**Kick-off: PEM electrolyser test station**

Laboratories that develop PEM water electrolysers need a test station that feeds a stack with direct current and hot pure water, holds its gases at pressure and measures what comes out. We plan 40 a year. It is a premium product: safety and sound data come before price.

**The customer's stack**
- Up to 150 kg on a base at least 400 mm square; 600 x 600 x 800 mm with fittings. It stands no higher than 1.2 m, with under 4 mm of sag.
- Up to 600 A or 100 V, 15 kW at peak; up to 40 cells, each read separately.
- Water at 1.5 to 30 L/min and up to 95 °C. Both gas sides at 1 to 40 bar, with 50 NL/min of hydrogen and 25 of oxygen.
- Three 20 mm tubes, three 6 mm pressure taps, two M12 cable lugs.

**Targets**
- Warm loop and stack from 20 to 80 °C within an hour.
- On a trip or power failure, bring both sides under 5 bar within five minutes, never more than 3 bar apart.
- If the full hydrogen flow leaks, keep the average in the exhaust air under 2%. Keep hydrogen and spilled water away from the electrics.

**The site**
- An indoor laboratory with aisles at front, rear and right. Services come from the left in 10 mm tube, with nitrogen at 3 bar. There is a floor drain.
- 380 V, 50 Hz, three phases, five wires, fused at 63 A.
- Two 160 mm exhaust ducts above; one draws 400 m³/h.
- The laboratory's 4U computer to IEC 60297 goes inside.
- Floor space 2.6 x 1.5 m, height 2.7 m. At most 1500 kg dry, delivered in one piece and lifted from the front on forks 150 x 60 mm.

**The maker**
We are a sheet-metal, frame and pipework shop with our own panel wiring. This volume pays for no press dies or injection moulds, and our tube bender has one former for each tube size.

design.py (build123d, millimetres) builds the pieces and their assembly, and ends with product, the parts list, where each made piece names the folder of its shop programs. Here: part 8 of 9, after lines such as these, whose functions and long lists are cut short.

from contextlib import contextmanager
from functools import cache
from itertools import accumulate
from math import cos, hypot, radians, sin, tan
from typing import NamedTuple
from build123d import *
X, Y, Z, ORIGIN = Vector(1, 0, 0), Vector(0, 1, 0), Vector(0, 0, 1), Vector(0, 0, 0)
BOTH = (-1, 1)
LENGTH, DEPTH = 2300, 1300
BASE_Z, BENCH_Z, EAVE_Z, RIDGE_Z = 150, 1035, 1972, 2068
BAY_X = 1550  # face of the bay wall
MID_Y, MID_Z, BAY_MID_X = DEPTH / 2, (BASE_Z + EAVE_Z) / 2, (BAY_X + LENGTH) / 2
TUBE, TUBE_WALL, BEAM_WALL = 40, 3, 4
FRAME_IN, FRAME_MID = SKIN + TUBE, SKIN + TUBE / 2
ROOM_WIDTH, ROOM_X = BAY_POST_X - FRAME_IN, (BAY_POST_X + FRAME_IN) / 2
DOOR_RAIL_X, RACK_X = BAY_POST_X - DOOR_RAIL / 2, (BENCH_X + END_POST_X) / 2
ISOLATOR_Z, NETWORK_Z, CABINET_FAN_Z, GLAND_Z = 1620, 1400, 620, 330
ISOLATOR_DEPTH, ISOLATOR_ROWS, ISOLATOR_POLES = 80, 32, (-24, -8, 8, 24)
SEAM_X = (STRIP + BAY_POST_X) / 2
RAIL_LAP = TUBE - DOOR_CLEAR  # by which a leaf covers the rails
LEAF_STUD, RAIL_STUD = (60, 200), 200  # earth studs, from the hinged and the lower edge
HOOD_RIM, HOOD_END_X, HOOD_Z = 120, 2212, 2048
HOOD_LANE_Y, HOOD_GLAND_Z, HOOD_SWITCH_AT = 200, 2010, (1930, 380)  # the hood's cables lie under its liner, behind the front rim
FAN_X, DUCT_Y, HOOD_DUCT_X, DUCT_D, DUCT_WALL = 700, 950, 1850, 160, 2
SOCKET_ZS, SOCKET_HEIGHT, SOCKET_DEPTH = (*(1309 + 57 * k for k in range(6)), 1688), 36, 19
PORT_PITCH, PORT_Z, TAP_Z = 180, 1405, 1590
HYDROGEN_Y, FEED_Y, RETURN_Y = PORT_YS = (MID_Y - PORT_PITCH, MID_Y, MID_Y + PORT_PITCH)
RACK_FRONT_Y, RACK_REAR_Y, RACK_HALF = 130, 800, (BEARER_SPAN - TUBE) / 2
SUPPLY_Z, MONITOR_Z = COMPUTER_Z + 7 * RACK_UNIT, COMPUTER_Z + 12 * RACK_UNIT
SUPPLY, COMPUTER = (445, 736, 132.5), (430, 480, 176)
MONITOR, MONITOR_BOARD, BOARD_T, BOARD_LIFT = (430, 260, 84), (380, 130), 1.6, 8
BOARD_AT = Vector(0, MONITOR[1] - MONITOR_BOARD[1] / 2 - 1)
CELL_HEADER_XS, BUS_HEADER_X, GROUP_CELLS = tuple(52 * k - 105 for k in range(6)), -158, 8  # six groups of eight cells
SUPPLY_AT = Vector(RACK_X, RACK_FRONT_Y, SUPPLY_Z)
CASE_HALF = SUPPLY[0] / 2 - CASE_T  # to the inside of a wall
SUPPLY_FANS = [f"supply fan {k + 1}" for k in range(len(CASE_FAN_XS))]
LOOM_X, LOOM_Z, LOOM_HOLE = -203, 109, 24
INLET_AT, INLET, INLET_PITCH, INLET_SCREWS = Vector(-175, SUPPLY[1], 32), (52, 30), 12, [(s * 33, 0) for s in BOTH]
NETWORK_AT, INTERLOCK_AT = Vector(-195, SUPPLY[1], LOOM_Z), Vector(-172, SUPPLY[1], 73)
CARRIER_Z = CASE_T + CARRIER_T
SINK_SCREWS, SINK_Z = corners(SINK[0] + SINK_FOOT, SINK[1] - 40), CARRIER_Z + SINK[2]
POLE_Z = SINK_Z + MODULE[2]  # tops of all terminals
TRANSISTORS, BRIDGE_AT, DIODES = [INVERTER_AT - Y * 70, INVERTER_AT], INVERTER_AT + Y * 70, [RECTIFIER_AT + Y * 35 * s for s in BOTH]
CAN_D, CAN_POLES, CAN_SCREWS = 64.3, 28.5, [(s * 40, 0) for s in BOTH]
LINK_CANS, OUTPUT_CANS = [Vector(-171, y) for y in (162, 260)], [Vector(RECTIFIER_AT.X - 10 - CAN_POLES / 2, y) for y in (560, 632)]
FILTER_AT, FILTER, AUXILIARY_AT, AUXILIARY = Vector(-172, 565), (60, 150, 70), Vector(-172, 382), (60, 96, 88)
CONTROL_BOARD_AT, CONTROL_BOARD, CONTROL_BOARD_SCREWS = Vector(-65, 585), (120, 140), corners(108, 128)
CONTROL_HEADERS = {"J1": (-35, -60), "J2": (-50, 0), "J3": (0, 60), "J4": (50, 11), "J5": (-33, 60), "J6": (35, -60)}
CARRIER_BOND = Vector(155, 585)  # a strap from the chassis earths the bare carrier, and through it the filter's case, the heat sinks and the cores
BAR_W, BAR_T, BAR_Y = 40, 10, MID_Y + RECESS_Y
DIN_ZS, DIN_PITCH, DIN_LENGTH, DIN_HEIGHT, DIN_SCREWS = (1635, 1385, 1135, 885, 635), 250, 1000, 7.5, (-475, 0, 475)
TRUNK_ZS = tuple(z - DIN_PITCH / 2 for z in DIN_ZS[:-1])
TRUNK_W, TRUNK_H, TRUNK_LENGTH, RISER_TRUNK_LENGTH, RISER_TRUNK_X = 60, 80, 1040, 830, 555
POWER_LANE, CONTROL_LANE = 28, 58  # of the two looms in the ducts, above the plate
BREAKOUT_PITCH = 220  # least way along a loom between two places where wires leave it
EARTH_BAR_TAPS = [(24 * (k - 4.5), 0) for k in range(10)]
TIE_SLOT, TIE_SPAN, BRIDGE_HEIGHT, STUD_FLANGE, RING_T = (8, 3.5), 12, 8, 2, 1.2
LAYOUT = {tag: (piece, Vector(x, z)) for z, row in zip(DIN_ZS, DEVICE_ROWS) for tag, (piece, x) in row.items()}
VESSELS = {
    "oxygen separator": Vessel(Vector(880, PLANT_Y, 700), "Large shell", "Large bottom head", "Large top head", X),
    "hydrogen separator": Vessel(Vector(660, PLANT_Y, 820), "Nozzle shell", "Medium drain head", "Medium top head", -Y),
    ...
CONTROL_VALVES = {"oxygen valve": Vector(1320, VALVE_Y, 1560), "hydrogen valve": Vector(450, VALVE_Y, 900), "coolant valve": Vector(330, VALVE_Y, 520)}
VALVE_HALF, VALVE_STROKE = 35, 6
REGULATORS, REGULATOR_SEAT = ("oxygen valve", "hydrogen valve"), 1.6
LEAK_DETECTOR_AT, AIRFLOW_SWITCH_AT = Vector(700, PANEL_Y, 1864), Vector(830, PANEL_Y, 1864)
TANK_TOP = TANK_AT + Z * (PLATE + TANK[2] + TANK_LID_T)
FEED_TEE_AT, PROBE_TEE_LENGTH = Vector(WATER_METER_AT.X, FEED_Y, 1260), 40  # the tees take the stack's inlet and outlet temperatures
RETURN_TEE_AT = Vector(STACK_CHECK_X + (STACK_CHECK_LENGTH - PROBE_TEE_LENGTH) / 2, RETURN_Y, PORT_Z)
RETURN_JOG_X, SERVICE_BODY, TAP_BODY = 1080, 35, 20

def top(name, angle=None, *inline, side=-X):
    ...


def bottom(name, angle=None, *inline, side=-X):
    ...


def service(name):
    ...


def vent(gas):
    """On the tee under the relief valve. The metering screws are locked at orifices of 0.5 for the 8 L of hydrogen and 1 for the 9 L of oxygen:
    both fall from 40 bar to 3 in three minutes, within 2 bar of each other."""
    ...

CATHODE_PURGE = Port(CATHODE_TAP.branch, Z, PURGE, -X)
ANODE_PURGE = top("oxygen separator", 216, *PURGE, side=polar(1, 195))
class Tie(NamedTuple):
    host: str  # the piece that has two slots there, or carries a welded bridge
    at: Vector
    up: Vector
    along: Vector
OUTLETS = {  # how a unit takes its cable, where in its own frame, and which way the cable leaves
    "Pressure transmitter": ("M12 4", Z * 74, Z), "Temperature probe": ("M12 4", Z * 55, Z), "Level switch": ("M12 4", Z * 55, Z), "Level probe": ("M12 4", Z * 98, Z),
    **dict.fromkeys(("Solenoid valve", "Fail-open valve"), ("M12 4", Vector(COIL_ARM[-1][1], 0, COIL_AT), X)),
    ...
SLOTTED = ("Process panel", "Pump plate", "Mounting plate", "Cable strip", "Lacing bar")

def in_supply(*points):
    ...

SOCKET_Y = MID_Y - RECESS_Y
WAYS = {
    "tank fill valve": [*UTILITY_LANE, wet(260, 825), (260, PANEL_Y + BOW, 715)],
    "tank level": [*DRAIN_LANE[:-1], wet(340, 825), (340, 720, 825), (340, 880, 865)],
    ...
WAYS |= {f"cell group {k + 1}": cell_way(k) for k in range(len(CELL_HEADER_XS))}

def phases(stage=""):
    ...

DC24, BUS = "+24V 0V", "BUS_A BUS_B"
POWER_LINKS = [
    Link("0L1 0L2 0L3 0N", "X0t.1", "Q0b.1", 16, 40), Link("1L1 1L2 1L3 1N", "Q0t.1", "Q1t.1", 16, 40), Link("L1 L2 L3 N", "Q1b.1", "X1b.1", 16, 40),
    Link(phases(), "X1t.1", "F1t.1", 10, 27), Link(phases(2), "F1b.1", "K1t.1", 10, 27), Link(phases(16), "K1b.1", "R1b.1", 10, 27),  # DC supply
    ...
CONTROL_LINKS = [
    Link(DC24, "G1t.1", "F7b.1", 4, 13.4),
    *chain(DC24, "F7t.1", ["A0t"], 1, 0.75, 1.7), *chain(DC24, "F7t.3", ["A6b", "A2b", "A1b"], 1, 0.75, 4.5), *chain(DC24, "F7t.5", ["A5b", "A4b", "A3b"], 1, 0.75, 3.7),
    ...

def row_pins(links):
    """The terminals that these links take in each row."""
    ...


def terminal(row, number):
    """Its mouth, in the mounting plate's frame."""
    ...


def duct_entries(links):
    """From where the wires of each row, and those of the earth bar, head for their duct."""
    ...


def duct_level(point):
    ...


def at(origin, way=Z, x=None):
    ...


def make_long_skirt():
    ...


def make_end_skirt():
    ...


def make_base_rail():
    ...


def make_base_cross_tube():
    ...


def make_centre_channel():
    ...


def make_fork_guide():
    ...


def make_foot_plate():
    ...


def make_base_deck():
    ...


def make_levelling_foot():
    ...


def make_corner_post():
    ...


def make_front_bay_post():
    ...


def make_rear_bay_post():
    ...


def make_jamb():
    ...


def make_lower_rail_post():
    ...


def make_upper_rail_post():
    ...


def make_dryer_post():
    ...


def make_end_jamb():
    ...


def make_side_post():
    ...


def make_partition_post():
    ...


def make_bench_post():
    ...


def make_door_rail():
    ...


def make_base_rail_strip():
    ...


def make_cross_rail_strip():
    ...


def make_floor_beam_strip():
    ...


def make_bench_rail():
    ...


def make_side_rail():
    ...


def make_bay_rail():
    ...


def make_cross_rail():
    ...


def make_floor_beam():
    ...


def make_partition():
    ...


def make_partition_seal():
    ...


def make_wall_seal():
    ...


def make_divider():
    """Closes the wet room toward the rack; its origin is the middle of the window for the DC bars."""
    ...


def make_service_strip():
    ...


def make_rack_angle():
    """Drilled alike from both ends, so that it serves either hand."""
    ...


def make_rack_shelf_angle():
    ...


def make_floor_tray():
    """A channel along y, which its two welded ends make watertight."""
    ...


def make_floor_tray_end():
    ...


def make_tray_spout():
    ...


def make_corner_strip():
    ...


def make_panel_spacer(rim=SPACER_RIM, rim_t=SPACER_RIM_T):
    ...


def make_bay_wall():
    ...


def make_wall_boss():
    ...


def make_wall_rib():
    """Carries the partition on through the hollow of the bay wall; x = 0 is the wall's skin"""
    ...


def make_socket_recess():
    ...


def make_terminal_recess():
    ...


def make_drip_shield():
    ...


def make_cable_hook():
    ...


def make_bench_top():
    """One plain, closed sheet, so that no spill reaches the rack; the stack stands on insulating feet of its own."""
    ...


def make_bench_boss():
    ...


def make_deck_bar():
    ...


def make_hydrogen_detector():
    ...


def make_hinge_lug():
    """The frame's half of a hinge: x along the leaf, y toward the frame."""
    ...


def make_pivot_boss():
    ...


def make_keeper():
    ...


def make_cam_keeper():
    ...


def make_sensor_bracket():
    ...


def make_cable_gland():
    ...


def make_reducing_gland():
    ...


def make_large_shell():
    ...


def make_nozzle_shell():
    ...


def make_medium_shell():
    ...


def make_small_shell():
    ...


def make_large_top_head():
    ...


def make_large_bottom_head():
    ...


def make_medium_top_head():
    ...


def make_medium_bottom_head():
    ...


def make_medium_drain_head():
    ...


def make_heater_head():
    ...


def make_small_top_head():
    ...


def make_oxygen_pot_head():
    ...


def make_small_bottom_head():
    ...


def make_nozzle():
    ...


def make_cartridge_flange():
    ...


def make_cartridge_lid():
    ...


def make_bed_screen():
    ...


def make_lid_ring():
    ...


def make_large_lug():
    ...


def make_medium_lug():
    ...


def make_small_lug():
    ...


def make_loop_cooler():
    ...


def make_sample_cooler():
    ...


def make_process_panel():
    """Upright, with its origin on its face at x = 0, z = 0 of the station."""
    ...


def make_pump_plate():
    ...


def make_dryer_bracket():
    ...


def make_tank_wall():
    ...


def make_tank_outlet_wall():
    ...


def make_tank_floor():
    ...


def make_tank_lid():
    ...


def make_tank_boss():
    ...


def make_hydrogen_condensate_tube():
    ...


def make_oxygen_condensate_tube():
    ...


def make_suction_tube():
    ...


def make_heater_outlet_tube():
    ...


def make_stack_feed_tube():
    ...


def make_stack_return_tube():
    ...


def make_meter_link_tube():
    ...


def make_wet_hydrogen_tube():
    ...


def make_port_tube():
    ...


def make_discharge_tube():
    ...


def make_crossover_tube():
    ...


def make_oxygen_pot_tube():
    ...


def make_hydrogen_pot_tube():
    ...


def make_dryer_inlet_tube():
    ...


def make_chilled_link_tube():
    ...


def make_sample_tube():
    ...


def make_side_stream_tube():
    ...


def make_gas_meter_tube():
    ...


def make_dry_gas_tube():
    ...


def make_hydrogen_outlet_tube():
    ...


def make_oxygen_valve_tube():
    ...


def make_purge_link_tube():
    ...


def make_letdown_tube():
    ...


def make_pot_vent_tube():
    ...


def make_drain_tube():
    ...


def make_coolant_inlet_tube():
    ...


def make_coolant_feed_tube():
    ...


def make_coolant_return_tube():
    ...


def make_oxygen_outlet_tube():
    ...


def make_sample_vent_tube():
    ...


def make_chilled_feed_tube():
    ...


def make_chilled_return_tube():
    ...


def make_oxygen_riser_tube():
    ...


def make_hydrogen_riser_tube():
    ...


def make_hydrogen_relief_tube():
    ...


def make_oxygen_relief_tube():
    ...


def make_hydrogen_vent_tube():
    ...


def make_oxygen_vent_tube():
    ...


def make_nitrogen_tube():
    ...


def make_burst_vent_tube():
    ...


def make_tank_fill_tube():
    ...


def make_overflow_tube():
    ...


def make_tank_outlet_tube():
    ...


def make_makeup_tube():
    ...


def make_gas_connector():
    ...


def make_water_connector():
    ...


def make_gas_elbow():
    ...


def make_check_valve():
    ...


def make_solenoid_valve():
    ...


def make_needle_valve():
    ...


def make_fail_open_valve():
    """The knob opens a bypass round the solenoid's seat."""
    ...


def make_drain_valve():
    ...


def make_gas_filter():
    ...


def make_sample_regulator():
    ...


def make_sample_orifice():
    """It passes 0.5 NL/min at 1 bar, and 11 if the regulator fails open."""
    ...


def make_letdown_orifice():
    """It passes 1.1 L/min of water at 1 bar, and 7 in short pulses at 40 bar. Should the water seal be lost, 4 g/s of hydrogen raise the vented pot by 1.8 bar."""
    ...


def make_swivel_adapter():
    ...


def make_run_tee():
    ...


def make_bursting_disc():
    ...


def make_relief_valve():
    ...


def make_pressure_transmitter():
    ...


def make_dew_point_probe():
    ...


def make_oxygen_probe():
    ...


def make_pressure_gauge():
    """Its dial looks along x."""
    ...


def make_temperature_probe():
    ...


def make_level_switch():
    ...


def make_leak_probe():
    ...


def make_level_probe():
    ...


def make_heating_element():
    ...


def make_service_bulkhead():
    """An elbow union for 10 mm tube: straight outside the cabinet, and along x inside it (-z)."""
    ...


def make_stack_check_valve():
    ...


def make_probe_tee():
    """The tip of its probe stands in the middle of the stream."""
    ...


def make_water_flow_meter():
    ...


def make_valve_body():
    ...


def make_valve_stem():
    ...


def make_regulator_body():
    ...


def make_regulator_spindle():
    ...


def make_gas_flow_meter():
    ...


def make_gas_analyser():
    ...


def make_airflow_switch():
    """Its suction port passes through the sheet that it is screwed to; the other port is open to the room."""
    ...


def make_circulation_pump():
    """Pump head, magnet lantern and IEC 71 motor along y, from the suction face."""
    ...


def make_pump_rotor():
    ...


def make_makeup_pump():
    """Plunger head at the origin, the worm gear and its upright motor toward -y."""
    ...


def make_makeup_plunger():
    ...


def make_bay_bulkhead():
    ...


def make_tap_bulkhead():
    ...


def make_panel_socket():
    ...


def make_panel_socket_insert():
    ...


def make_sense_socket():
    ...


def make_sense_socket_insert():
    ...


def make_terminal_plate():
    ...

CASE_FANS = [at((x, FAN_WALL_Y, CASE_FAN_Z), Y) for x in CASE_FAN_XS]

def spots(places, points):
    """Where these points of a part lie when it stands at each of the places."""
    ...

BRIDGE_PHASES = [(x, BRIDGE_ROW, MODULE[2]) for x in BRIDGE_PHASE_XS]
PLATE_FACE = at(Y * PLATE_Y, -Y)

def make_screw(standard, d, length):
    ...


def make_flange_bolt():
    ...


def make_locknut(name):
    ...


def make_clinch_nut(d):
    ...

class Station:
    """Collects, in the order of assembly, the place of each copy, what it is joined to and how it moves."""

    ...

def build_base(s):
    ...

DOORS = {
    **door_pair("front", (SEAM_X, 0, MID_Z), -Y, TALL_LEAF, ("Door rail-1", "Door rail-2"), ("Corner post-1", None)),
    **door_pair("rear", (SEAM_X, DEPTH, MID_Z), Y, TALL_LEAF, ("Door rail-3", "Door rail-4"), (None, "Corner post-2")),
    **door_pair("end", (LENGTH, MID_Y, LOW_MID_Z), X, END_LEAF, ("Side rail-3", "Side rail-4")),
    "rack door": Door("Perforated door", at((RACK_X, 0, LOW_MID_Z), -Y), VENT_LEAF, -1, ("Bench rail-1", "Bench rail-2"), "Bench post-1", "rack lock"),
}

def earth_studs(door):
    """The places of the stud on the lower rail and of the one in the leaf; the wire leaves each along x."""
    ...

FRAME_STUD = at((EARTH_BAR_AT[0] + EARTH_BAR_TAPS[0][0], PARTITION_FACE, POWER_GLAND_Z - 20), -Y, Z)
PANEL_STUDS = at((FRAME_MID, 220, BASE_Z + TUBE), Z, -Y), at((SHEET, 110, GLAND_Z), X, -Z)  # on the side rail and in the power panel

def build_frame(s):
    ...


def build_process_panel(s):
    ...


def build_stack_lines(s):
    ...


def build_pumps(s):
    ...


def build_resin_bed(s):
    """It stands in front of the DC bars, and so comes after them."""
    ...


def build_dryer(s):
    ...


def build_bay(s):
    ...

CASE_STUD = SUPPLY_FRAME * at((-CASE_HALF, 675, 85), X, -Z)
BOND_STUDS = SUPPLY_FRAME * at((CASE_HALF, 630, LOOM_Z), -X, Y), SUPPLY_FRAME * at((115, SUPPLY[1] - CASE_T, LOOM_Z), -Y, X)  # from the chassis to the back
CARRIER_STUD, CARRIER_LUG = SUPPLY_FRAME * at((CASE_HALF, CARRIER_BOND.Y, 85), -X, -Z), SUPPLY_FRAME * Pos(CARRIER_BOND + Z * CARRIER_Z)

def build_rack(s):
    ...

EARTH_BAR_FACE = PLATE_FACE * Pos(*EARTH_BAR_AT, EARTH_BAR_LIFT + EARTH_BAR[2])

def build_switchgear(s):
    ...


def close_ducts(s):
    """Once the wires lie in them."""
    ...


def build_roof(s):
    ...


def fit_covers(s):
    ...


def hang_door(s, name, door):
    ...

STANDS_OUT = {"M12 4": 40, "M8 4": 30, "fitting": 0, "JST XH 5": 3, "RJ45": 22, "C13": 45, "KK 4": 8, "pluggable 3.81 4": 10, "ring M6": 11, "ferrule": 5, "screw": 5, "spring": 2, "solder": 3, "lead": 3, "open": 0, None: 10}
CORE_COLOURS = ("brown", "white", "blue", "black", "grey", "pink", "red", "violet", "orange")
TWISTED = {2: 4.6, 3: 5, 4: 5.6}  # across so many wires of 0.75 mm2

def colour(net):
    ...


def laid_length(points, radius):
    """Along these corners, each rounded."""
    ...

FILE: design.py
class Harness:
    """Collects ends, holds and what is laid between them, and works out the free lengths."""

    def __init__(self, station, name, after, radius=35, **style):
        self.station, self.name, self.after, self.radius, self.style = station, name, after, radius, style
        self.ends, self.ties, self.runs, self.wires, self.cables = {}, {}, {}, [], []

    def end(self, name, copy, by, place, point, out, **more):
        frame = Plane(place)
        self.ends[name] = {"on": copy, "by": by, "at": frame.from_local_coords(point), "out": frame.from_local_coords(out) - frame.origin, **more}
        return name

    def unit(self, name, piece, near=ORIGIN):
        """The outlet of the bought unit next to this point."""
        (copy, place), (by, point, out) = self.station.nearest(piece, near), OUTLETS.get(name) or OUTLETS[piece]
        more = {"keyed": "a marker sleeve"} if by in ("M8 4", "M12 4", "RJ45") or name.startswith("gate driver") else {}
        if by == "M8 4":  # a plug with screw terminals, wired once its cable is through the glands
            more["fitted_in_place"] = True
        return self.end(name, copy, by, place, point, out, **more)

    def ring(self, name, piece, place):
        return self.end(name, self.station.nearest(piece, place.position)[0], "ring M6", place, ORIGIN, X, row=Plane(place).z_dir)

    def row(self, row, numbers):
        """These terminals of a row on the mounting plate."""
        piece, place = LAYOUT[row[:2]]
        copy, out = self.station.nearest(piece, (PLATE_FACE * Pos(place)).position)[0], Y if row[2] == "t" else -Y
        if row[3:4] == "j":
            return self.end(row, copy, "RJ45", PLATE_FACE, terminal(row, numbers[0]), out, row=X, keyed="a marker sleeve")
        numbers = sorted({*numbers, *map(int, self.ends.get(row, {}).get("pins", ()))})
        pins = {str(n): on_plate(terminal(row, n)) for n in numbers}
        return self.end(row, copy, "ferrule", PLATE_FACE, terminal(row, (numbers[0] + numbers[-1]) / 2), out, row=X, pins=pins)

    def lay(self, *way, d=0, **style):
        """From an end or tie to another, by corners and further ties; d is the diameter of what is laid."""
        last, corners_since = None, []
        for stop in way:
            if isinstance(stop, Tie):
                name, _, through = self.ties.setdefault(tuple(stop.at), (f"t{len(self.ties) + 1}", stop, []))
                through.append(d)
                stop = name
            if not isinstance(stop, str):
                corners_since.append(Vector(stop))
                continue
            if last:
                self.runs.setdefault((last, stop), (corners_since, self.style | style, []))[2].append(d)
            last, corners_since = stop, []

    def cable(self, start, way, end, kind, d, cores=None):
        self.cables.append({"kind": kind, "d": d, "from": start, "to": end, **({"cores": cores} if cores else {"amps": 0.1})})
        if way is not None:
            self.lay(start, *way, end, d=d)

    def field_cable(self, row, first, name, piece, near, kind, d, *cores):
        """From terminals that follow one another to a unit; cores gives net, the unit's pin and amps. A net that starts with _ is the unit's own."""
        rows = [[name.upper().replace(" ", "_") * net.startswith("_") + net, str(first + k), str(pin), colour(net) if d > 7 else CORE_COLOURS[pin - 1], amps]
                for k, (net, pin, amps) in enumerate(cores)]
        self.cable(self.row(row, range(first, first + max(1, len(cores)))), WAYS[name], self.unit(name, piece, near), kind, d, rows)

    def hold(self, tie, through):
        bundle = 1.2 * hypot(*through) if len(through) > 1 else through[0]
        if tie.host is None:
            return {"at": tie.at, "along": tie.along}
        if tie.host.endswith("gland"):
            return {"by": self.station.nearest(tie.host, tie.at)[0], "at": tie.at, "along": tie.along}
        piece, lift = (tie.host, 0) if tie.host in SLOTTED else ("Tie bridge", BRIDGE_HEIGHT)
        return {"tie": self.station.nearest(piece, tie.at)[0], "at": tie.at + tie.up * round(lift + bundle / 2 + 0.4, 1), "along": tie.along}

    def done(self):
        holds = {name: self.hold(tie, through) for name, tie, through in self.ties.values()}

        def leaving(name, sense):
            """Where the free length starts, and its way from there."""
            if name in holds:
                return holds[name]["at"], holds[name]["along"] * sense
            end = self.ends[name]
            return end["at"] + end["out"] * STANDS_OUT[end.get("by")], end["out"]

        def straight(point, way, toward):
            """A corner on the axis of a plug or tie, unless the next one lies there."""
            return [point + way * (self.radius + 5)] * (way.get_angle(toward - point) > 25)

        runs = []
        for (a, b), (points, style, laid) in self.runs.items():
            (p, p_way), (q, q_way) = leaving(a, 1), leaving(b, -1)
            if "in" not in style:
                points = straight(p, p_way, [*points, q][0]) + points + straight(q, q_way, [p, *points][-1])
            length = round(laid_length([p, *points, q], self.radius) + SLACK.get((self.name, b), 1))
            runs.append({"via": [a, length, *points, b], **style, **({"cover": "ties"} if len(laid) > 3 else {})})
        ends = {name: {key: value for key, value in end.items() if key != "at" or "board" not in end} for name, end in self.ends.items()}
        return {"name": self.name, "after": self.after, "ends": ends, "holds": holds, "runs": runs, "wires": self.wires, "cables": self.cables}


SLACK = {  # added to the run that leads to this end or hold
    ("Stop button and fan", "t4"): 45, ("Stop button and fan", "stop button"): 6, ("Stack lines", "t2"): 0.2, ("Wet room guards", "t2"): 0.2, ("Frame earth", "b"): 6,
}


def on_plate(*point):
    return Plane(PLATE_FACE).from_local_coords(Vector(*point))


def riser_forks(side, lane):
    """Where the trunk parts, below each of the two middle ducts."""
    return [Tie(None, on_plate(ROOM_X + side * RISER_TRUNK_X, z - 70, lane), ORIGIN, Z) for z in (TRUNK_ZS[2], TRUNK_ZS[1])]


def loom(s, name, links, side, lane, rating=""):
    """The wires in the ducts: a trunk in the left (-1) or right (1) riser, an arm in each level duct, and a branch to each row of terminals."""
    h = Harness(s, name, "@mounting plate", 25, dressed=True)
    entries, riser_x, outward = duct_entries(links), ROOM_X + side * RISER_TRUNK_X, X * -side
    riser = {"in": s.nearest("Riser duct", on_plate(riser_x, 0))[0]}
    for row, numbers in row_pins(links).items():
        if row in entries:
            h.row(row, numbers)
    forks = riser_forks(side, lane)
    h.lay(*forks, **riser)
    for k, z in enumerate(TRUNK_ZS):
        duct, last = {"in": f"Wiring duct-{k + 1}"}, None
        rows = sorted((row for row, p in entries.items() if duct_level(p) == z), key=lambda row: -side * entries[row].X)
        for row in rows:
            p = entries[row]
            node = Tie(None, on_plate(round(p.X + side * min(60, abs(riser_x - p.X) - 24)), z, lane), ORIGIN, outward)
            if last is None:
                fork, corner = forks[z > DIN_ZS[2]], on_plate(riser_x, z, lane)
                upright, level = (fork.at - corner).length, (node.at - corner).length
                h.lay(fork, corner, node, **(riser if upright > level else duct if level > 3 * upright else {}))
            elif (node.at - last.at).length > BREAKOUT_PITCH and row != rows[-1]:
                h.lay(last, node, **duct)
            else:
                node = last
            wall = on_plate(p.X, z + (TRUNK_W / 2 + 5) * (1 if p.Y > z else -1), p.Z)
            way = [on_plate(p.X, z, p.Z)] if abs(p.Z - lane) < 16 else [on_plate(p.X, z, (lane + p.Z) / 2), wall]
            h.lay(node, *way, row if row in h.ends else Tie(None, on_plate(p), ORIGIN, -Z), **duct)
            last = node
    for link in links:
        wires = list(link.pins())
        (a, _), (b, _) = wires[0][1:]
        if link.nets == "LAN":
            h.cable(a, None, b, *PATCH)
        elif link.nets == BUS:
            h.cable(a, None, b, "2x0.25 twisted pair cable", 3.8, [[net, str(p), str(q), shade, link.amps] for (net, (_, p), (_, q)), shade in zip(wires, CORE_COLOURS)])
        elif link.mm2 == 0.75 and len(wires) > 1:  # beside the inverter's wires, feeds and signals are twisted with their returns
            h.cable(a, None, b, f"{len(wires)}x0.75 twisted cable", TWISTED[len(wires)], [[net, str(p), str(q), colour(net), link.amps] for net, (_, p), (_, q) in wires])
        else:
            h.wires += [[net, f"{a}.{p}", f"{b}.{q}", f"{link.mm2} mm2 {rating}{colour(net)}", min(link.amps, 2.4) if net.endswith("N") else link.amps] for net, (_, p), (_, q) in wires]
    return h


def power_loom(s):
    h = loom(s, "Power loom", POWER_LINKS, -1, POWER_LANE)
    (copy, place), fork = s.nearest("Isolator body"), riser_forks(-1, POWER_LANE)[1]
    mouth = fork._replace(at=on_plate(fork.at.X, TRUNK_ZS[0], POWER_LANE))
    h.lay(fork, mouth, **{"in": "Riser duct-1"})
    for row, up in zip(("Q0b", "Q0t"), BOTH):
        pins = {str(k + 1): (place * Pos(x, up * ISOLATOR_ROWS, -ISOLATOR_DEPTH)).position for k, x in enumerate(ISOLATOR_POLES)}
        h.end(row, copy, "ferrule", place, Vector(0, up * ISOLATOR_ROWS, -ISOLATOR_DEPTH), -Z, row=Y, pins=pins, after="@power panel")
        h.lay(mouth, *((fork.at.X, y, ISOLATOR_Z + up * ISOLATOR_ROWS) for y in (fork.at.Y, place.position.Y)), row)
    gather = Tie(None, on_plate(duct_entries(POWER_LINKS)["PE"]), ORIGIN, -Z)
    for k, point in enumerate(EARTH_BAR_TAPS[1:]):
        h.lay(gather, h.ring(f"PE{k + 2}", "Earth bar", EARTH_BAR_FACE * Pos(point) * Rot(0, 0, 90)))
    return h


PATCH = ("Cat6 patch cable", 4.2)
SENSOR = ("3x0.25 screened cable", 4.6, ("+24V", 1, 0.1), ("0V", 3, 0.1), ("_OUT", 4, 0.02))
PT100 = ("4x0.25 screened cable", 5, *((f"_{k}", k, 0.001) for k in (1, 2, 3, 4)))
TRIP = ("4x0.25 screened cable", 5, *SENSOR[2:], ("_OK", 2, 0.01))  # with the instrument's own limit output
SOLENOID = ("2x0.5 cable", 4.8, ("_COIL", 4, 0.35), ("0V", 3, 0.35))
ACTUATOR = ("4x0.34 screened cable", 5.2, ("+24V", 1, 0.5), ("_SET", 2, 0.02), ("0V", 3, 0.5), ("_OUT", 4, 0.02))
GUARD = ("4x0.25 cable", 4.4, ("+24V", 1, 0.05), ("_SHUT1", 2, 0.01), ("0V", 3, 0.05), ("_SHUT2", 4, 0.01))
DETECTOR = ("3x0.25 cable", 3.6, *SENSOR[2:])
LAMP = ("2x0.34 cable", 3.6, ("_ON", 1, 0.4), ("0V", 3, 0.4))
FAN_LEAD = ("2x0.5 cable", 4.8, ("_ON", 1, 1.3), ("0V", 3, 1.3))


def three_phase(kind, d, stage, amps):
    return kind, d, *((net, k + 1, amps) for k, net in enumerate(phases(stage).split())), ("PE", 4, 0)


def signals(kind, d, nets, first=1):
    return kind, d, *((net, first + k, 0.05) for k, net in enumerate(nets.split()))


def valve_drive(supply):
    return *ACTUATOR[:2], (supply, 1, 0.5), *ACTUATOR[3:]


def side_by_side(row, channels):
    """Each channel's cores take the next free terminals of the row."""
    firsts = accumulate((len(cable[2:]) for *_, cable in channels), initial=1)
    return [(row, first, *channel) for first, channel in zip(firsts, channels)]


INSTRUMENTS = {  # for each signal module, its channels in turn: name, piece, a point next to it, cable
    ("Utilities", "A1t"): (
        ("tank fill valve", "Solenoid valve", TANK_TOP, SOLENOID), ("tank level", "Level probe", TANK_TOP, SENSOR),
        ("coolant valve", "Valve body", CONTROL_VALVES["coolant valve"], valve_drive("VALVES1")), ("drain pot level", "Level switch", top("drain pot").face, SENSOR),
        ("letdown valve", "Solenoid valve", bottom("hydrogen separator").face, SOLENOID), ("drain valve", "Solenoid valve", bottom("drain pot").face, SOLENOID),
        ("hydrogen purity", "Oxygen probe", ORIGIN, SENSOR), ("dew point", "Dew point probe", ORIGIN, SENSOR)),
    **{(f"{gas.title()} side", row): (
        (f"{gas} level", "Level probe", top(f"{gas} separator").face, TRIP), (f"{gas} pressure", "Pressure transmitter", top(f"{gas} separator").face, TRIP),
        (f"{gas} pot level", "Level switch", top(f"{gas} pot").face, SENSOR), (f"{gas} pot drain", "Solenoid valve", bottom(f"{gas} pot").face, SOLENOID), *more,
        (f"{gas} vent", "Fail-open valve", vent(gas).face, SOLENOID)) for gas, row, more in (
            ("hydrogen", "A2t", [("hydrogen valve", "Regulator body", CONTROL_VALVES["hydrogen valve"], valve_drive("VALVES1")), ("hydrogen flow", "Gas flow meter", ORIGIN, SENSOR)]),
            ("oxygen", "A3t", [("analyser", "Gas analyser", ORIGIN, (*ACTUATOR[:3], *ACTUATOR[4:], TRIP[-1])), ("anode purge valve", "Fail-open valve", ANODE_PURGE.face, SOLENOID)]))},
    ("Stack lines", "A4t"): (
        *((f"{line} tap", "Pressure transmitter", (BAY_X, y, TAP_Z), SENSOR) for line, y in zip(("cathode", "feed", "return"), PORT_YS)),
        ("water flow", "Water flow meter", ORIGIN, SENSOR), ("feed temperature", "Temperature probe", FEED_TEE_AT, PT100),
        ("cathode purge valve", "Fail-open valve", CATHODE_PURGE.face, SOLENOID)),
    ("Water loop", "A5t"): (
        ("oxygen valve", "Regulator body", CONTROL_VALVES["oxygen valve"], valve_drive("VALVES2")), ("loop conductivity", "Conductivity cell", bottom("cooler").face, SENSOR),
        ("resin conductivity", "Conductivity cell", bottom("resin bed").face, SENSOR), ("return temperature", "Temperature probe", RETURN_TEE_AT, PT100),
        ("cooler temperature", "Temperature probe", bottom("heater").face, PT100), ("water leak", "Leak probe", ORIGIN, SENSOR)),
}
FIELD = {  # harness and the step after which it is laid: row, first terminal, name, piece, a point next to it, cable
    **{(name, "@mounting plate"): side_by_side(row, channels) for (name, row), channels in INSTRUMENTS.items()},
    ("Makeup pump cable", "@mounting plate"): [("X2b", 1, "makeup pump", "Makeup pump", ORIGIN, three_phase("4x1.5 screened cable", 8.5, 11, 0.6))],
    ("Circulation pump cable", "@mounting plate"): [("X5b", 1, "circulation pump", "Circulation pump", ORIGIN, three_phase("4x1.5 screened cable", 8.5, 9, 1.4))],
    ("Heater cables", "@mounting plate"): [
        ("X6b", 1, "heater", "Heating element", ORIGIN, three_phase("4x2.5 silicone cable", 10, 6, 9)),
        ("X6b", 5, "heater", "Heating element", ORIGIN, signals("2x0.5 silicone cable", 5, "CUTOUT1 CUTOUT2", 5))],
    ("Rack power", "@mounting plate"): [
        ("X3b", 1, "supply mains", "Mains inlet", ORIGIN, three_phase("4x10 cable", 16.5, 3, 27)),
        ("X4b", 1, "computer mains", "Computer", ORIGIN, ("3x1 cable", 7.2, ("12L1", 1, 1.1), ("12N", 2, 1.1), ("PE", 3, 0)))],
    ("Rack signals", "Sense fuse-1"): [
        ("X8b", 5, "stack current", "Current transducer", ORIGIN, SENSOR),
        ("X8b", 9, "supply interlock", "Interlock socket", ORIGIN, signals("4x0.34 cable", 5, "INHIBIT1 INHIBIT2 DC+ DC-")),
        ("X8b", 13, "stack voltage", "Sense fuse", ORIGIN, signals("2x0.34 screened cable", 4.6, "SENSE+ SENSE-")),
        ("A9bj1", 3, "computer network", "Computer", ORIGIN, PATCH), ("A9bj2", 8, "supply network", "Network socket", SUPPLY_AT, PATCH)],
    ("Wet room guards", "Fan housing-1"): [
        ("A7t", 9, "leak detector", "Hydrogen detector", LEAK_DETECTOR_AT, ("3x0.34 cable", 4.6, *DETECTOR[2:])), ("A7t", 13, "extraction fan", "Fan housing", (FAN_X, DUCT_Y, EAVE_Z), FAN_LEAD),
        ("A8t", 1, "rear door", "Door sensor", Y * DEPTH, GUARD), ("A8t", 5, "airflow", "Airflow switch", AIRFLOW_SWITCH_AT, signals("2x0.5 cable", 4.8, "AIR1 AIR2"))],
    ("Front door guard", "Door sensor-1"): [("A8t", 13, "front door", "Door sensor", (SEAM_X, 0, EAVE_Z), GUARD)],
    ("Roof", "Tower foot-1"): [
        ("A6t", 1, "inner lamp", "Hood lamp", ORIGIN, LAMP), ("A6t", 3, "outer lamp", "Hood lamp", (LENGTH, MID_Y, HOOD_Z), LAMP),
        ("A6t", 5, "tower", "Tower cone", ORIGIN, signals("4x0.25 cable", 3.8, "_RED _AMBER 0V _GREEN")),
        ("A7t", 1, "hood detector", "Hydrogen detector", (LENGTH, MID_Y, HOOD_Z), DETECTOR), ("A7t", 4, "flame detector", "Flame detector", ORIGIN, DETECTOR),
        ("A7t", 7, "hood airflow", "Airflow switch", (*HOOD_SWITCH_AT, HOOD_Z), signals("2x0.34 cable", 3.6, "_1 _2"))],
    ("Stop button and fan", "@power panel"): [
        ("X7b", 1, "stop button", "Stop contact block", ORIGIN, signals("4x0.5 flex cable", 5.6, "STOP11 STOP12 STOP21 STOP22")),
        ("X7b", 5, "cabinet fan", "Fan housing", ORIGIN, FAN_LEAD)],
    ("Site network", "@power panel"): [("A0tj", 19, "site network", "Network socket", ORIGIN, PATCH)],
}


def header(h, ref, x):
    """A plug on the monitor board's rear edge."""
    mouth = Vector(RACK_X + x, RACK_FRONT_Y + BOARD_AT.Y + MONITOR_BOARD[1] / 2, MONITOR_Z + BOARD_LIFT + BOARD_T + 3.6)
    h.ends[ref] = {"board": "Monitor board-1", "ref": ref, "at": mouth, "out": Y, "keyed": "coding pins"}
    return ref


def cell_leads(s):
    """Each tap is fused at its cell, in the test lead that comes with the stack."""
    h = Harness(s, "Cell leads", "@mounting plate", 28)
    for k, x in enumerate(CELL_HEADER_XS):
        name = f"cell group {k + 1}"
        cores = [[f"G{k + 1}_TAP{tap}", str(tap + 1), str(tap + 1), CORE_COLOURS[tap], 0.001] for tap in range(GROUP_CELLS + 1)]
        h.cable(h.unit(name, "Panel socket", (BAY_X, SOCKET_Y, SOCKET_ZS[k])), WAYS[name], header(h, f"J{k + 1}", x), "9x0.25 cable", 6.4, cores)
    return h


def mains_cable(s):
    """The site's cable, as far as it lies in the cabinet."""
    h, x = Harness(s, "Mains cable", "@power panel", 85), LAYOUT["X0"][1].X
    copy, place = s.nearest("Mains gland")
    cores = [[net, str(k + 1), str(k + 1), colour(net), amps] for k, (net, amps) in enumerate((("0L1", 40), ("0L2", 40), ("0L3", 40), ("0N", 2.4), ("PE", 0)))]
    way = [(x, 290, GLAND_Z), (150, place.position.Y, GLAND_Z)]
    h.cable(h.row("X0b", range(1, 6)), way, h.end("site", copy, "open", place, Z * 42, -Z), "5x16 cable", 24, cores)
    return h


def earth_strap(s, name, after, start, way, end):
    h = Harness(s, name, after, 25)
    h.lay(h.ring("a", *start), *way, h.ring("b", *end))
    h.wires.append(["PE", "a.1", "b.1", "6 mm2 flex green-yellow" if way else "16 mm2 green-yellow", 0])
    return h


def supply_harness(s, name, radius=16):
    return Harness(s, f"Supply {name}", "@supply back", radius)


def control_header(h, ref):
    """An upright plug on the supply's control board."""
    foot = SUPPLY_AT + CONTROL_BOARD_AT + Vector(*CONTROL_HEADERS[ref], CARRIER_Z + BOARD_LIFT + BOARD_T)
    h.ends[ref] = {"board": "Control board-1", "ref": ref, "at": foot, "out": Z, "keyed": "housings of different colours"}
    return ref


def above(ref, z):
    return SUPPLY_AT + CONTROL_BOARD_AT + Vector(*CONTROL_HEADERS[ref], z)


def pole_row(h, name, piece, row=X):
    """The screw terminals of a unit in the supply."""
    h.ends[h.unit(name, piece)] |= {"row": row, "pitch": INLET_PITCH}
    return name


def strands(h, start, way, end, nets, size, amps, first=1):
    """Single wires, from pins that follow one another to the other end's pins from 1 on."""
    nets = nets.split()
    h.wires += [[net, f"{start}.{first + k}", f"{end}.{k + 1}", f"{size} {colour(net)}", amps] for k, net in enumerate(nets)]
    h.lay(start, *way, end, d=1.6 * len(nets) ** 0.5)


def sense_leads(s):
    """Short and double-insulated, from the socket to the fuses."""
    h = Harness(s, "Sense leads", "Sense fuse-1", 25, cover="sleeve")
    socket = h.unit("socket", "Sense socket")
    strands(h, socket, WAYS["sense leads"], pole_row(h, "fuse in", "Sense fuse"), "STACK+ STACK-", "0.75 mm2 600 V", 0.05)
    return h


def airflow_hose(s):
    h = Harness(s, "Airflow hose", "Fan housing-1")
    h.cable(h.unit("switch port", "Airflow switch", AIRFLOW_SWITCH_AT), WAYS["airflow hose"], h.unit("fan tap", "Fan housing", (FAN_X, DUCT_Y, EAVE_Z)), "PU hose 6x4", 6)
    del h.cables[0]["amps"]
    return h


def supply_power_wiring(s):
    line, load, tap, auxiliary = (supply_harness(s, name, 22) for name in ("line wires", "bridge wires", "auxiliary feed", "24 V wires"))
    strands(line, pole_row(line, "inlet", "Mains inlet", -X), [], pole_row(line, "filter line", "Mains filter", -X), phases(3), "6 mm2 flex", 27)
    strands(line, "inlet", in_supply((-200, 680, 35)), line.ring("stud", "Earth stud", CASE_STUD * Pos(0, 0, STUD_FLANGE)), "PE", "6 mm2 flex", 0, 4)
    lugs = spots([SUPPLY_AT + BRIDGE_AT + Z * SINK_Z], BRIDGE_PHASES)
    load.end("bridge", "Bridge module-1", "ring M6", Location(), lugs[1], Y, row=Z, pins={str(k + 1): lug for k, lug in enumerate(lugs)})
    way = in_supply((FILTER_AT.X, 458, 62), (-108, 458, 75), (-108, 395, 88), (-77, 358, 88))
    strands(load, pole_row(load, "filter load", "Mains filter"), way, "bridge", phases(14), "6 mm2 flex", 27)
    strands(tap, pole_row(tap, "filter tap", "Mains filter"), [], pole_row(tap, "auxiliary in", "Auxiliary supply"), "15L1 15L2", "0.75 mm2 600 V", 0.3)
    way = [*in_supply((-100, 407, 45)), above("J1", 62)]
    strands(auxiliary, pole_row(auxiliary, "auxiliary out", "Auxiliary supply", Y), way, control_header(auxiliary, "J1"), "+24V GND", "0.75 mm2", 3)
    return line, load, tap, auxiliary


def supply_control_wiring(s):
    h, first = supply_harness(s, "control loom"), 1
    h.style["cover"] = "ties"
    rise = [above(control_header(h, "J2"), LOOM_Z), *in_supply((LOOM_X, 580, LOOM_Z))]
    branches = [*((name, "Case fan housing", place.position, "+24V GND", 0.75) for name, place in zip(SUPPLY_FANS, CASE_FANS)),
                ("display bus", "Touch display", ORIGIN, "+24V GND PANEL_A PANEL_B", 0.2),
                *((f"gate driver {k}", "Transistor module", p, f"+24V GND HIGH{k} LOW{k} FAULT", 0.15) for k, p in enumerate(TRANSISTORS, 1))]
    for name, piece, near, nets, amps in branches:
        strands(h, "J2", [*rise, *WAYS[name]], h.unit(name, piece, SUPPLY_AT + near), nets, "AWG22", amps, first)
        first += len(nets.split())
    h.cable(h.unit("coupler", "Network socket", SUPPLY_AT), WAYS["display network"], h.unit("display network", "Touch display"), *PATCH)
    yield h
    for name, piece, way, ref, nets in (("shunt leads", "Shunt", [above("J3", 80)], "J3", "SHUNT_OUT SHUNT_IN"),
                                        ("interlock wires", "Interlock socket", [*in_supply((INTERLOCK_AT.X, 695, INTERLOCK_AT.Z), (-161, 655, LOOM_Z)), above("J5", 100)], "J5", "INHIBIT1 INHIBIT2 DC+ DC-"),
                                        ("thermistor leads", "Sink sensor", [*in_supply((10, 502, 60)), above("J6", 60)], "J6", "SINK GND")):
        h = supply_harness(s, name)
        h.style["cover"] = "twisted"
        strands(h, h.unit("unit", piece), way, control_header(h, ref), nets, "AWG24", 0.02)
        yield h
    h = supply_harness(s, "sense wire")
    h.style["cover"] = "sleeve"  # short and double-insulated as far as its resistors on the board
    lug = at(SUPPLY_AT + OUTPUT_CANS[1] + Vector(CAN_POLES / 2, 0, POLE_Z + BAR_T), Z, -Y)
    strands(h, h.ring("bar", "Cathode bar", lug), [lug.position + Vector(0, -36, 6), above("J4", 104)], control_header(h, "J4"), "OUTPUT", "AWG22 600 V", 0.001)
    yield h


def harnesses(s):
    field = {}
    for (name, after), cables in FIELD.items():
        field[name] = Harness(s, name, after, max(35, *(6 * cable[-1][1] for cable in cables)) if len(cables) < 3 else 35)
        for *where, cable in cables:
            field[name].field_cable(*where, *cable)
    rack = field["Rack signals"]
    cores = [[net, str(k + 1), str(k + 1), CORE_COLOURS[k], 0.2] for k, net in enumerate(("+24V", "0V>GND", *BUS.split()))]
    rack.cable(rack.row("X8b", range(1, 5)), WAYS["monitor bus"], header(rack, "J7", BUS_HEADER_X), *ACTUATOR[:2], cores)
    seat = Pos(0, 0, STUD_FLANGE)
    straps = [earth_strap(s, "Frame earth", "@mounting plate", ("Earth bar", EARTH_BAR_FACE * Pos(EARTH_BAR_TAPS[0]) * Rot(0, 0, -90)), [], ("Earth stud", FRAME_STUD * seat))]
    for name, door in DOORS.items():
        on_rail, in_leaf = (("Earth stud", stud * seat) for stud in earth_studs(door))
        bight = (door.place * Pos(door.hand * (door.size[0] / 2 - LEAF_STUD[0]), RAIL_LAP + 25 - door.size[1] / 2, -FRAME_IN - 15)).position
        straps.append(earth_strap(s, f"{name.capitalize()} earth", f"@{name}", on_rail, [bight], in_leaf))
    for name, after, studs, bight in (("Power panel earth", "@power panel", PANEL_STUDS, (FRAME_MID, PANEL_STUDS[1].position.Y, BASE_Z + TUBE + 15)),
                                      ("Supply back earth", "@supply back", BOND_STUDS, SUPPLY_AT + Vector(CASE_HALF - 15, SUPPLY[1] - 17, LOOM_Z))):
        straps.append(earth_strap(s, name, after, ("Earth stud", studs[0] * seat), [bight], ("Earth stud", studs[1] * seat)))
    bight = SUPPLY_AT + Vector(CASE_HALF - 8, CARRIER_BOND.Y, CARRIER_Z + 6)
    straps.append(earth_strap(s, "Carrier earth", "@supply back", ("Earth stud", CARRIER_STUD * seat), [bight], ("Power carrier", CARRIER_LUG)))
    supply = [*supply_power_wiring(s), *supply_control_wiring(s)]
    control = loom(s, "Control loom", CONTROL_LINKS, 1, CONTROL_LANE, "600 V ")  # insulated for the mains wires in the same ducts, EN 60204-1
    return [h.done() for h in (mains_cable(s), power_loom(s), control, *field.values(), cell_leads(s), sense_leads(s), airflow_hose(s), *straps, *supply)]


def shell_of(s, name):
    return s.nearest(VESSELS[name].unit or VESSELS[name].shell, VESSELS[name].foot)[0]


def service_mouth(name):
    return service(name).face - X * SERVICE_BODY


def set_by(control_valve):
    return {"open": {control_valve: 0}, "shut": {control_valve: VALVE_STROKE}, "bore": 1.5 if control_valve in REGULATORS else 4}


if __name__ == "__main__":
    station = Station()
    build_base(station)
    build_frame(station)
    build_process_panel(station)
    build_stack_lines(station)
    build_pumps(station)
    build_bay(station)
    build_rack(station)
    build_resin_bed(station)
    build_dryer(station)
    build_switchgear(station)
    build_roof(station)
    close_ducts(station)
    for door_name in DOORS:
        hang_door(station, door_name, DOORS[door_name])
    fit_covers(station)
    copies = station.copies

    assembly = Compound(children=[
        *copies("Base rail", make_base_rail()),  # Base rail
        *copies("Base rail strip", make_base_rail_strip()),  # Base rail strip
        *copies("Base cross tube", make_base_cross_tube()),  # Base cross tube
        *copies("Centre channel", make_centre_channel()),  # Centre channel
        *copies("Fork guide", make_fork_guide()),  # Fork guide
        *copies("Foot plate", make_foot_plate()),  # Foot plate
        *copies("Base deck", make_base_deck()),  # Base deck
        *copies("End skirt", make_end_skirt()),  # End skirt
        *copies("Long skirt", make_long_skirt()),  # Long skirt
        *copies("Levelling foot", make_levelling_foot()),  # Levelling foot
        *copies("Floor tray", make_floor_tray()),  # Floor tray
        *copies("Floor tray end", make_floor_tray_end()),  # Floor tray end
        *copies("Tray spout", make_tray_spout()),  # Tray spout
        *copies("Corner post", make_corner_post()),  # Corner post
        *copies("Door rail", make_door_rail()),  # Door rail
        *copies("Front bay post", make_front_bay_post()),  # Front bay post
        *copies("Jamb", make_jamb()),  # Jamb
        *copies("Lower rail post", make_lower_rail_post()),  # Lower rail post
        *copies("Upper rail post", make_upper_rail_post()),  # Upper rail post
        *copies("Dryer post", make_dryer_post()),  # Dryer post
        *copies("Dryer bracket", make_dryer_bracket()),  # Dryer bracket
        *copies("Side rail", make_side_rail()),  # Side rail
        *copies("Bay rail", make_bay_rail()),  # Bay rail
        *copies("Rear bay post", make_rear_bay_post()),  # Rear bay post
        *copies("Side post", make_side_post()),  # Side post
        *copies("Partition post", make_partition_post()),  # Partition post
        *copies("Cross rail", make_cross_rail()),  # Cross rail
        *copies("Cross rail strip", make_cross_rail_strip()),  # Cross rail strip
        *copies("Partition", make_partition()),  # Partition
        *copies("Floor beam", make_floor_beam()),  # Floor beam
        *copies("Floor beam strip", make_floor_beam_strip()),  # Floor beam strip
        *copies("Service strip", make_service_strip()),  # Service strip
        *copies("Divider", make_divider()),  # Divider
        *copies("Bench rail", make_bench_rail()),  # Bench rail
        *copies("Bench post", make_bench_post()),  # Bench post
        *copies("Rack angle", make_rack_angle()),  # Rack angle
        *copies("Rack shelf angle", make_rack_shelf_angle()),  # Rack shelf angle
        *copies("Hinge lug", make_hinge_lug()),  # Hinge lug
        *copies("Pivot boss", make_pivot_boss()),  # Pivot boss
        *copies("Keeper", make_keeper()),  # Keeper
        *copies("Cam keeper", make_cam_keeper()),  # Cam keeper
        *copies("Sensor bracket", make_sensor_bracket()),  # Sensor bracket
        *copies("Flange bolt", make_flange_bolt()),  # Flange bolt
        *copies("Cable gland", make_cable_gland()),  # Cable gland
        *copies("Reducing gland", make_reducing_gland()),  # Reducing gland
        *copies("Corner strip", make_corner_strip()),  # Corner strip
        *copies("Clinch nut M5", make_clinch_nut(5)),  # Clinch nut M5
        *copies("End jamb", make_end_jamb()),  # End jamb
        *copies("Service bulkhead", make_service_bulkhead()),  # Service bulkhead
        *copies("Service locknut", make_locknut("Service locknut")),  # Service locknut
        *copies("Process panel", make_process_panel()),  # Process panel
        *copies("Large shell", make_large_shell()),  # Large shell
        *copies("Large bottom head", make_large_bottom_head()),  # Large bottom head
        *copies("Large lug", make_large_lug()),  # Large lug
        *copies("Nozzle", make_nozzle()),  # Nozzle
        *copies("Large top head", make_large_top_head()),  # Large top head
        *copies("Nozzle shell", make_nozzle_shell()),  # Nozzle shell

        *copies("Medium drain head", make_medium_drain_head()),  # Medium drain head
        *copies("Medium lug", make_medium_lug()),  # Medium lug
        *copies("Medium top head", make_medium_top_head()),  # Medium top head
        *copies("Medium shell", make_medium_shell()),  # Medium shell
        *copies("Medium bottom head", make_medium_bottom_head()),  # Medium bottom head
        *copies("Loop cooler", make_loop_cooler()),  # Loop cooler
        *copies("Heater head", make_heater_head()),  # Heater head
        *copies("Small shell", make_small_shell()),  # Small shell
        *copies("Small bottom head", make_small_bottom_head()),  # Small bottom head
        *copies("Small lug", make_small_lug()),  # Small lug
        *copies("Small top head", make_small_top_head()),  # Small top head
        *copies("Oxygen pot head", make_oxygen_pot_head()),  # Oxygen pot head
        *copies("Sample cooler", make_sample_cooler()),  # Sample cooler
        *copies("Bed screen", make_bed_screen()),  # Bed screen
        *copies("Cartridge flange", make_cartridge_flange()),  # Cartridge flange
        *copies("Lid ring", make_lid_ring()),  # Lid ring
        *copies("Cartridge lid", make_cartridge_lid()),  # Cartridge lid
        *copies("Cap screw M10x45", make_screw("ISO4762", 10, 45)),  # Cap screw M10x45
        *copies("Valve body", make_valve_body()),  # Valve body
        *copies("Valve stem", make_valve_stem()),  # Valve stem
        *copies("Regulator body", make_regulator_body()),  # Regulator body
        *copies("Regulator spindle", make_regulator_spindle()),  # Regulator spindle
        *copies("Gas flow meter", make_gas_flow_meter()),  # Gas flow meter
        *copies("Gas analyser", make_gas_analyser()),  # Gas analyser
        *copies("Hydrogen detector", make_hydrogen_detector()),  # Hydrogen detector
        *copies("Button screw M4x8", make_screw("ISO7380", 4, 8)),  # Button screw M4x8
        *copies("Airflow switch", make_airflow_switch()),  # Airflow switch
        *copies("Heating element", make_heating_element()),  # Heating element
        *copies("Pressure transmitter", make_pressure_transmitter()),  # Pressure transmitter
        *copies("Dew point probe", make_dew_point_probe()),  # Dew point probe
        *copies("Oxygen probe", make_oxygen_probe()),  # Oxygen probe
        *copies("Level probe", make_level_probe()),  # Level probe
        *copies("Relief valve", make_relief_valve()),  # Relief valve
        *copies("Check valve", make_check_valve()),  # Check valve
        *copies("Solenoid valve", make_solenoid_valve()),  # Solenoid valve
        *copies("Fail-open valve", make_fail_open_valve()),  # Fail-open valve
        *copies("Letdown orifice", make_letdown_orifice()),  # Letdown orifice
        *copies("Pressure gauge", make_pressure_gauge()),  # Pressure gauge
        *copies("Leak probe", make_leak_probe()),  # Leak probe
        *copies("Level switch", make_level_switch()),  # Level switch
        *copies("Drain valve", make_drain_valve()),  # Drain valve
        *copies("Temperature probe", make_temperature_probe()),  # Temperature probe
        *copies("Needle valve", make_needle_valve()),  # Needle valve
        *copies("Water connector", make_water_connector()),  # Water connector
        *copies("Hydrogen condensate tube", make_hydrogen_condensate_tube()),  # Hydrogen condensate tube
        *copies("Oxygen condensate tube", make_oxygen_condensate_tube()),  # Oxygen condensate tube
        *copies("Suction tube", make_suction_tube()),  # Suction tube
        *copies("Gas connector", make_gas_connector()),  # Gas connector
        *copies("Sample regulator", make_sample_regulator()),  # Sample regulator
        *copies("Gas elbow", make_gas_elbow()),  # Gas elbow
        *copies("Gas filter", make_gas_filter()),  # Gas filter
        *copies("Sample orifice", make_sample_orifice()),  # Sample orifice
        *copies("Swivel adapter", make_swivel_adapter()),  # Swivel adapter
        *copies("Run tee", make_run_tee()),  # Run tee
        *copies("Bursting disc", make_bursting_disc()),  # Bursting disc
        *copies("Crossover tube", make_crossover_tube()),  # Crossover tube
        *copies("Oxygen pot tube", make_oxygen_pot_tube()),  # Oxygen pot tube
        *copies("Hydrogen pot tube", make_hydrogen_pot_tube()),  # Hydrogen pot tube
        *copies("Dryer inlet tube", make_dryer_inlet_tube()),  # Dryer inlet tube
        *copies("Chilled link tube", make_chilled_link_tube()),  # Chilled link tube
        *copies("Sample tube", make_sample_tube()),  # Sample tube
        *copies("Gas meter tube", make_gas_meter_tube()),  # Gas meter tube
        *copies("Dry gas tube", make_dry_gas_tube()),  # Dry gas tube
        *copies("Hydrogen outlet tube", make_hydrogen_outlet_tube()),  # Hydrogen outlet tube
        *copies("Oxygen valve tube", make_oxygen_valve_tube()),  # Oxygen valve tube
        *copies("Purge link tube", make_purge_link_tube()),  # Purge link tube
        *copies("Letdown tube", make_letdown_tube()),  # Letdown tube
        *copies("Pot vent tube", make_pot_vent_tube()),  # Pot vent tube
        *copies("Drain tube", make_drain_tube()),  # Drain tube
        *copies("Coolant inlet tube", make_coolant_inlet_tube()),  # Coolant inlet tube
        *copies("Coolant feed tube", make_coolant_feed_tube()),  # Coolant feed tube
        *copies("Coolant return tube", make_coolant_return_tube()),  # Coolant return tube
        *copies("Oxygen outlet tube", make_oxygen_outlet_tube()),  # Oxygen outlet tube
        *copies("Sample vent tube", make_sample_vent_tube()),  # Sample vent tube
        *copies("Chilled feed tube", make_chilled_feed_tube()),  # Chilled feed tube
        *copies("Side stream tube", make_side_stream_tube()),  # Side stream tube
        *copies("Chilled return tube", make_chilled_return_tube()),  # Chilled return tube
        *copies("Oxygen riser tube", make_oxygen_riser_tube()),  # Oxygen riser tube
        *copies("Hydrogen riser tube", make_hydrogen_riser_tube()),  # Hydrogen riser tube
        *copies("Hydrogen relief tube", make_hydrogen_relief_tube()),  # Hydrogen relief tube
        *copies("Oxygen relief tube", make_oxygen_relief_tube()),  # Oxygen relief tube
        *copies("Hydrogen vent tube", make_hydrogen_vent_tube()),  # Hydrogen vent tube
        *copies("Oxygen vent tube", make_oxygen_vent_tube()),  # Oxygen vent tube
        *copies("Nitrogen tube", make_nitrogen_tube()),  # Nitrogen tube
        *copies("Burst vent tube", make_burst_vent_tube()),  # Burst vent tube
        *copies("Heater outlet tube", make_heater_outlet_tube()),  # Heater outlet tube
        *copies("Water flow meter", make_water_flow_meter()),  # Water flow meter
        *copies("Wet hydrogen tube", make_wet_hydrogen_tube()),  # Wet hydrogen tube
        *copies("Stack check valve", make_stack_check_valve()),  # Stack check valve
        *copies("Port tube", make_port_tube()),  # Port tube
        *copies("Stack feed tube", make_stack_feed_tube()),  # Stack feed tube
        *copies("Stack return tube", make_stack_return_tube()),  # Stack return tube
        *copies("Meter link tube", make_meter_link_tube()),  # Meter link tube
        *copies("Probe tee", make_probe_tee()),  # Probe tee
        *copies("Bay bulkhead", make_bay_bulkhead()),  # Bay bulkhead
        *copies("Pump plate", make_pump_plate()),  # Pump plate
        *copies("Circulation pump", make_circulation_pump()),  # Circulation pump
        *copies("Pump rotor", make_pump_rotor()),  # Pump rotor
        *copies("Tank floor", make_tank_floor()),  # Tank floor
        *copies("Tank outlet wall", make_tank_outlet_wall()),  # Tank outlet wall
        *copies("Tank boss", make_tank_boss()),  # Tank boss
        *copies("Tank wall", make_tank_wall()),  # Tank wall
        *copies("Tank lid", make_tank_lid()),  # Tank lid
        *copies("Makeup pump", make_makeup_pump()),  # Makeup pump
        *copies("Makeup plunger", make_makeup_plunger()),  # Makeup plunger
        *copies("Discharge tube", make_discharge_tube()),  # Discharge tube
        *copies("Tank fill tube", make_tank_fill_tube()),  # Tank fill tube
        *copies("Overflow tube", make_overflow_tube()),  # Overflow tube
        *copies("Tank outlet tube", make_tank_outlet_tube()),  # Tank outlet tube
        *copies("Makeup tube", make_makeup_tube()),  # Makeup tube
        *copies("Bench top", make_bench_top()),  # Bench top
        *copies("Bench boss", make_bench_boss()),  # Bench boss
        *copies("Deck bar", make_deck_bar()),  # Deck bar
        *copies("Bay wall", make_bay_wall()),  # Bay wall
        *copies("Panel spacer", make_panel_spacer()),  # Panel spacer
        *copies("Wall boss", make_wall_boss()),  # Wall boss
        *copies("Wall rib", make_wall_rib()),  # Wall rib
        *copies("Wall seal", make_wall_seal()),  # Wall seal
        *copies("Partition seal", make_partition_seal()),  # Partition seal
        *copies("Socket recess", make_socket_recess()),  # Socket recess
        *copies("Terminal recess", make_terminal_recess()),  # Terminal recess
        *copies("Drip shield", make_drip_shield()),  # Drip shield
        *copies("Cable hook", make_cable_hook()),  # Cable hook
        *copies("Button screw M5x10", make_screw("ISO7380", 5, 10)),  # Button screw M5x10
        *copies("Panel socket", make_panel_socket()),  # Panel socket
        *copies("Panel socket insert", make_panel_socket_insert()),  # Panel socket insert
        *copies("Sense socket", make_sense_socket()),  # Sense socket
        *copies("Sense socket insert", make_sense_socket_insert()),  # Sense socket insert
        *copies("Terminal plate", make_terminal_plate()),  # Terminal plate
        *copies("Tap bulkhead", make_tap_bulkhead()),  # Tap bulkhead
        *copies("Tap locknut", make_locknut("Tap locknut")),  # Tap locknut
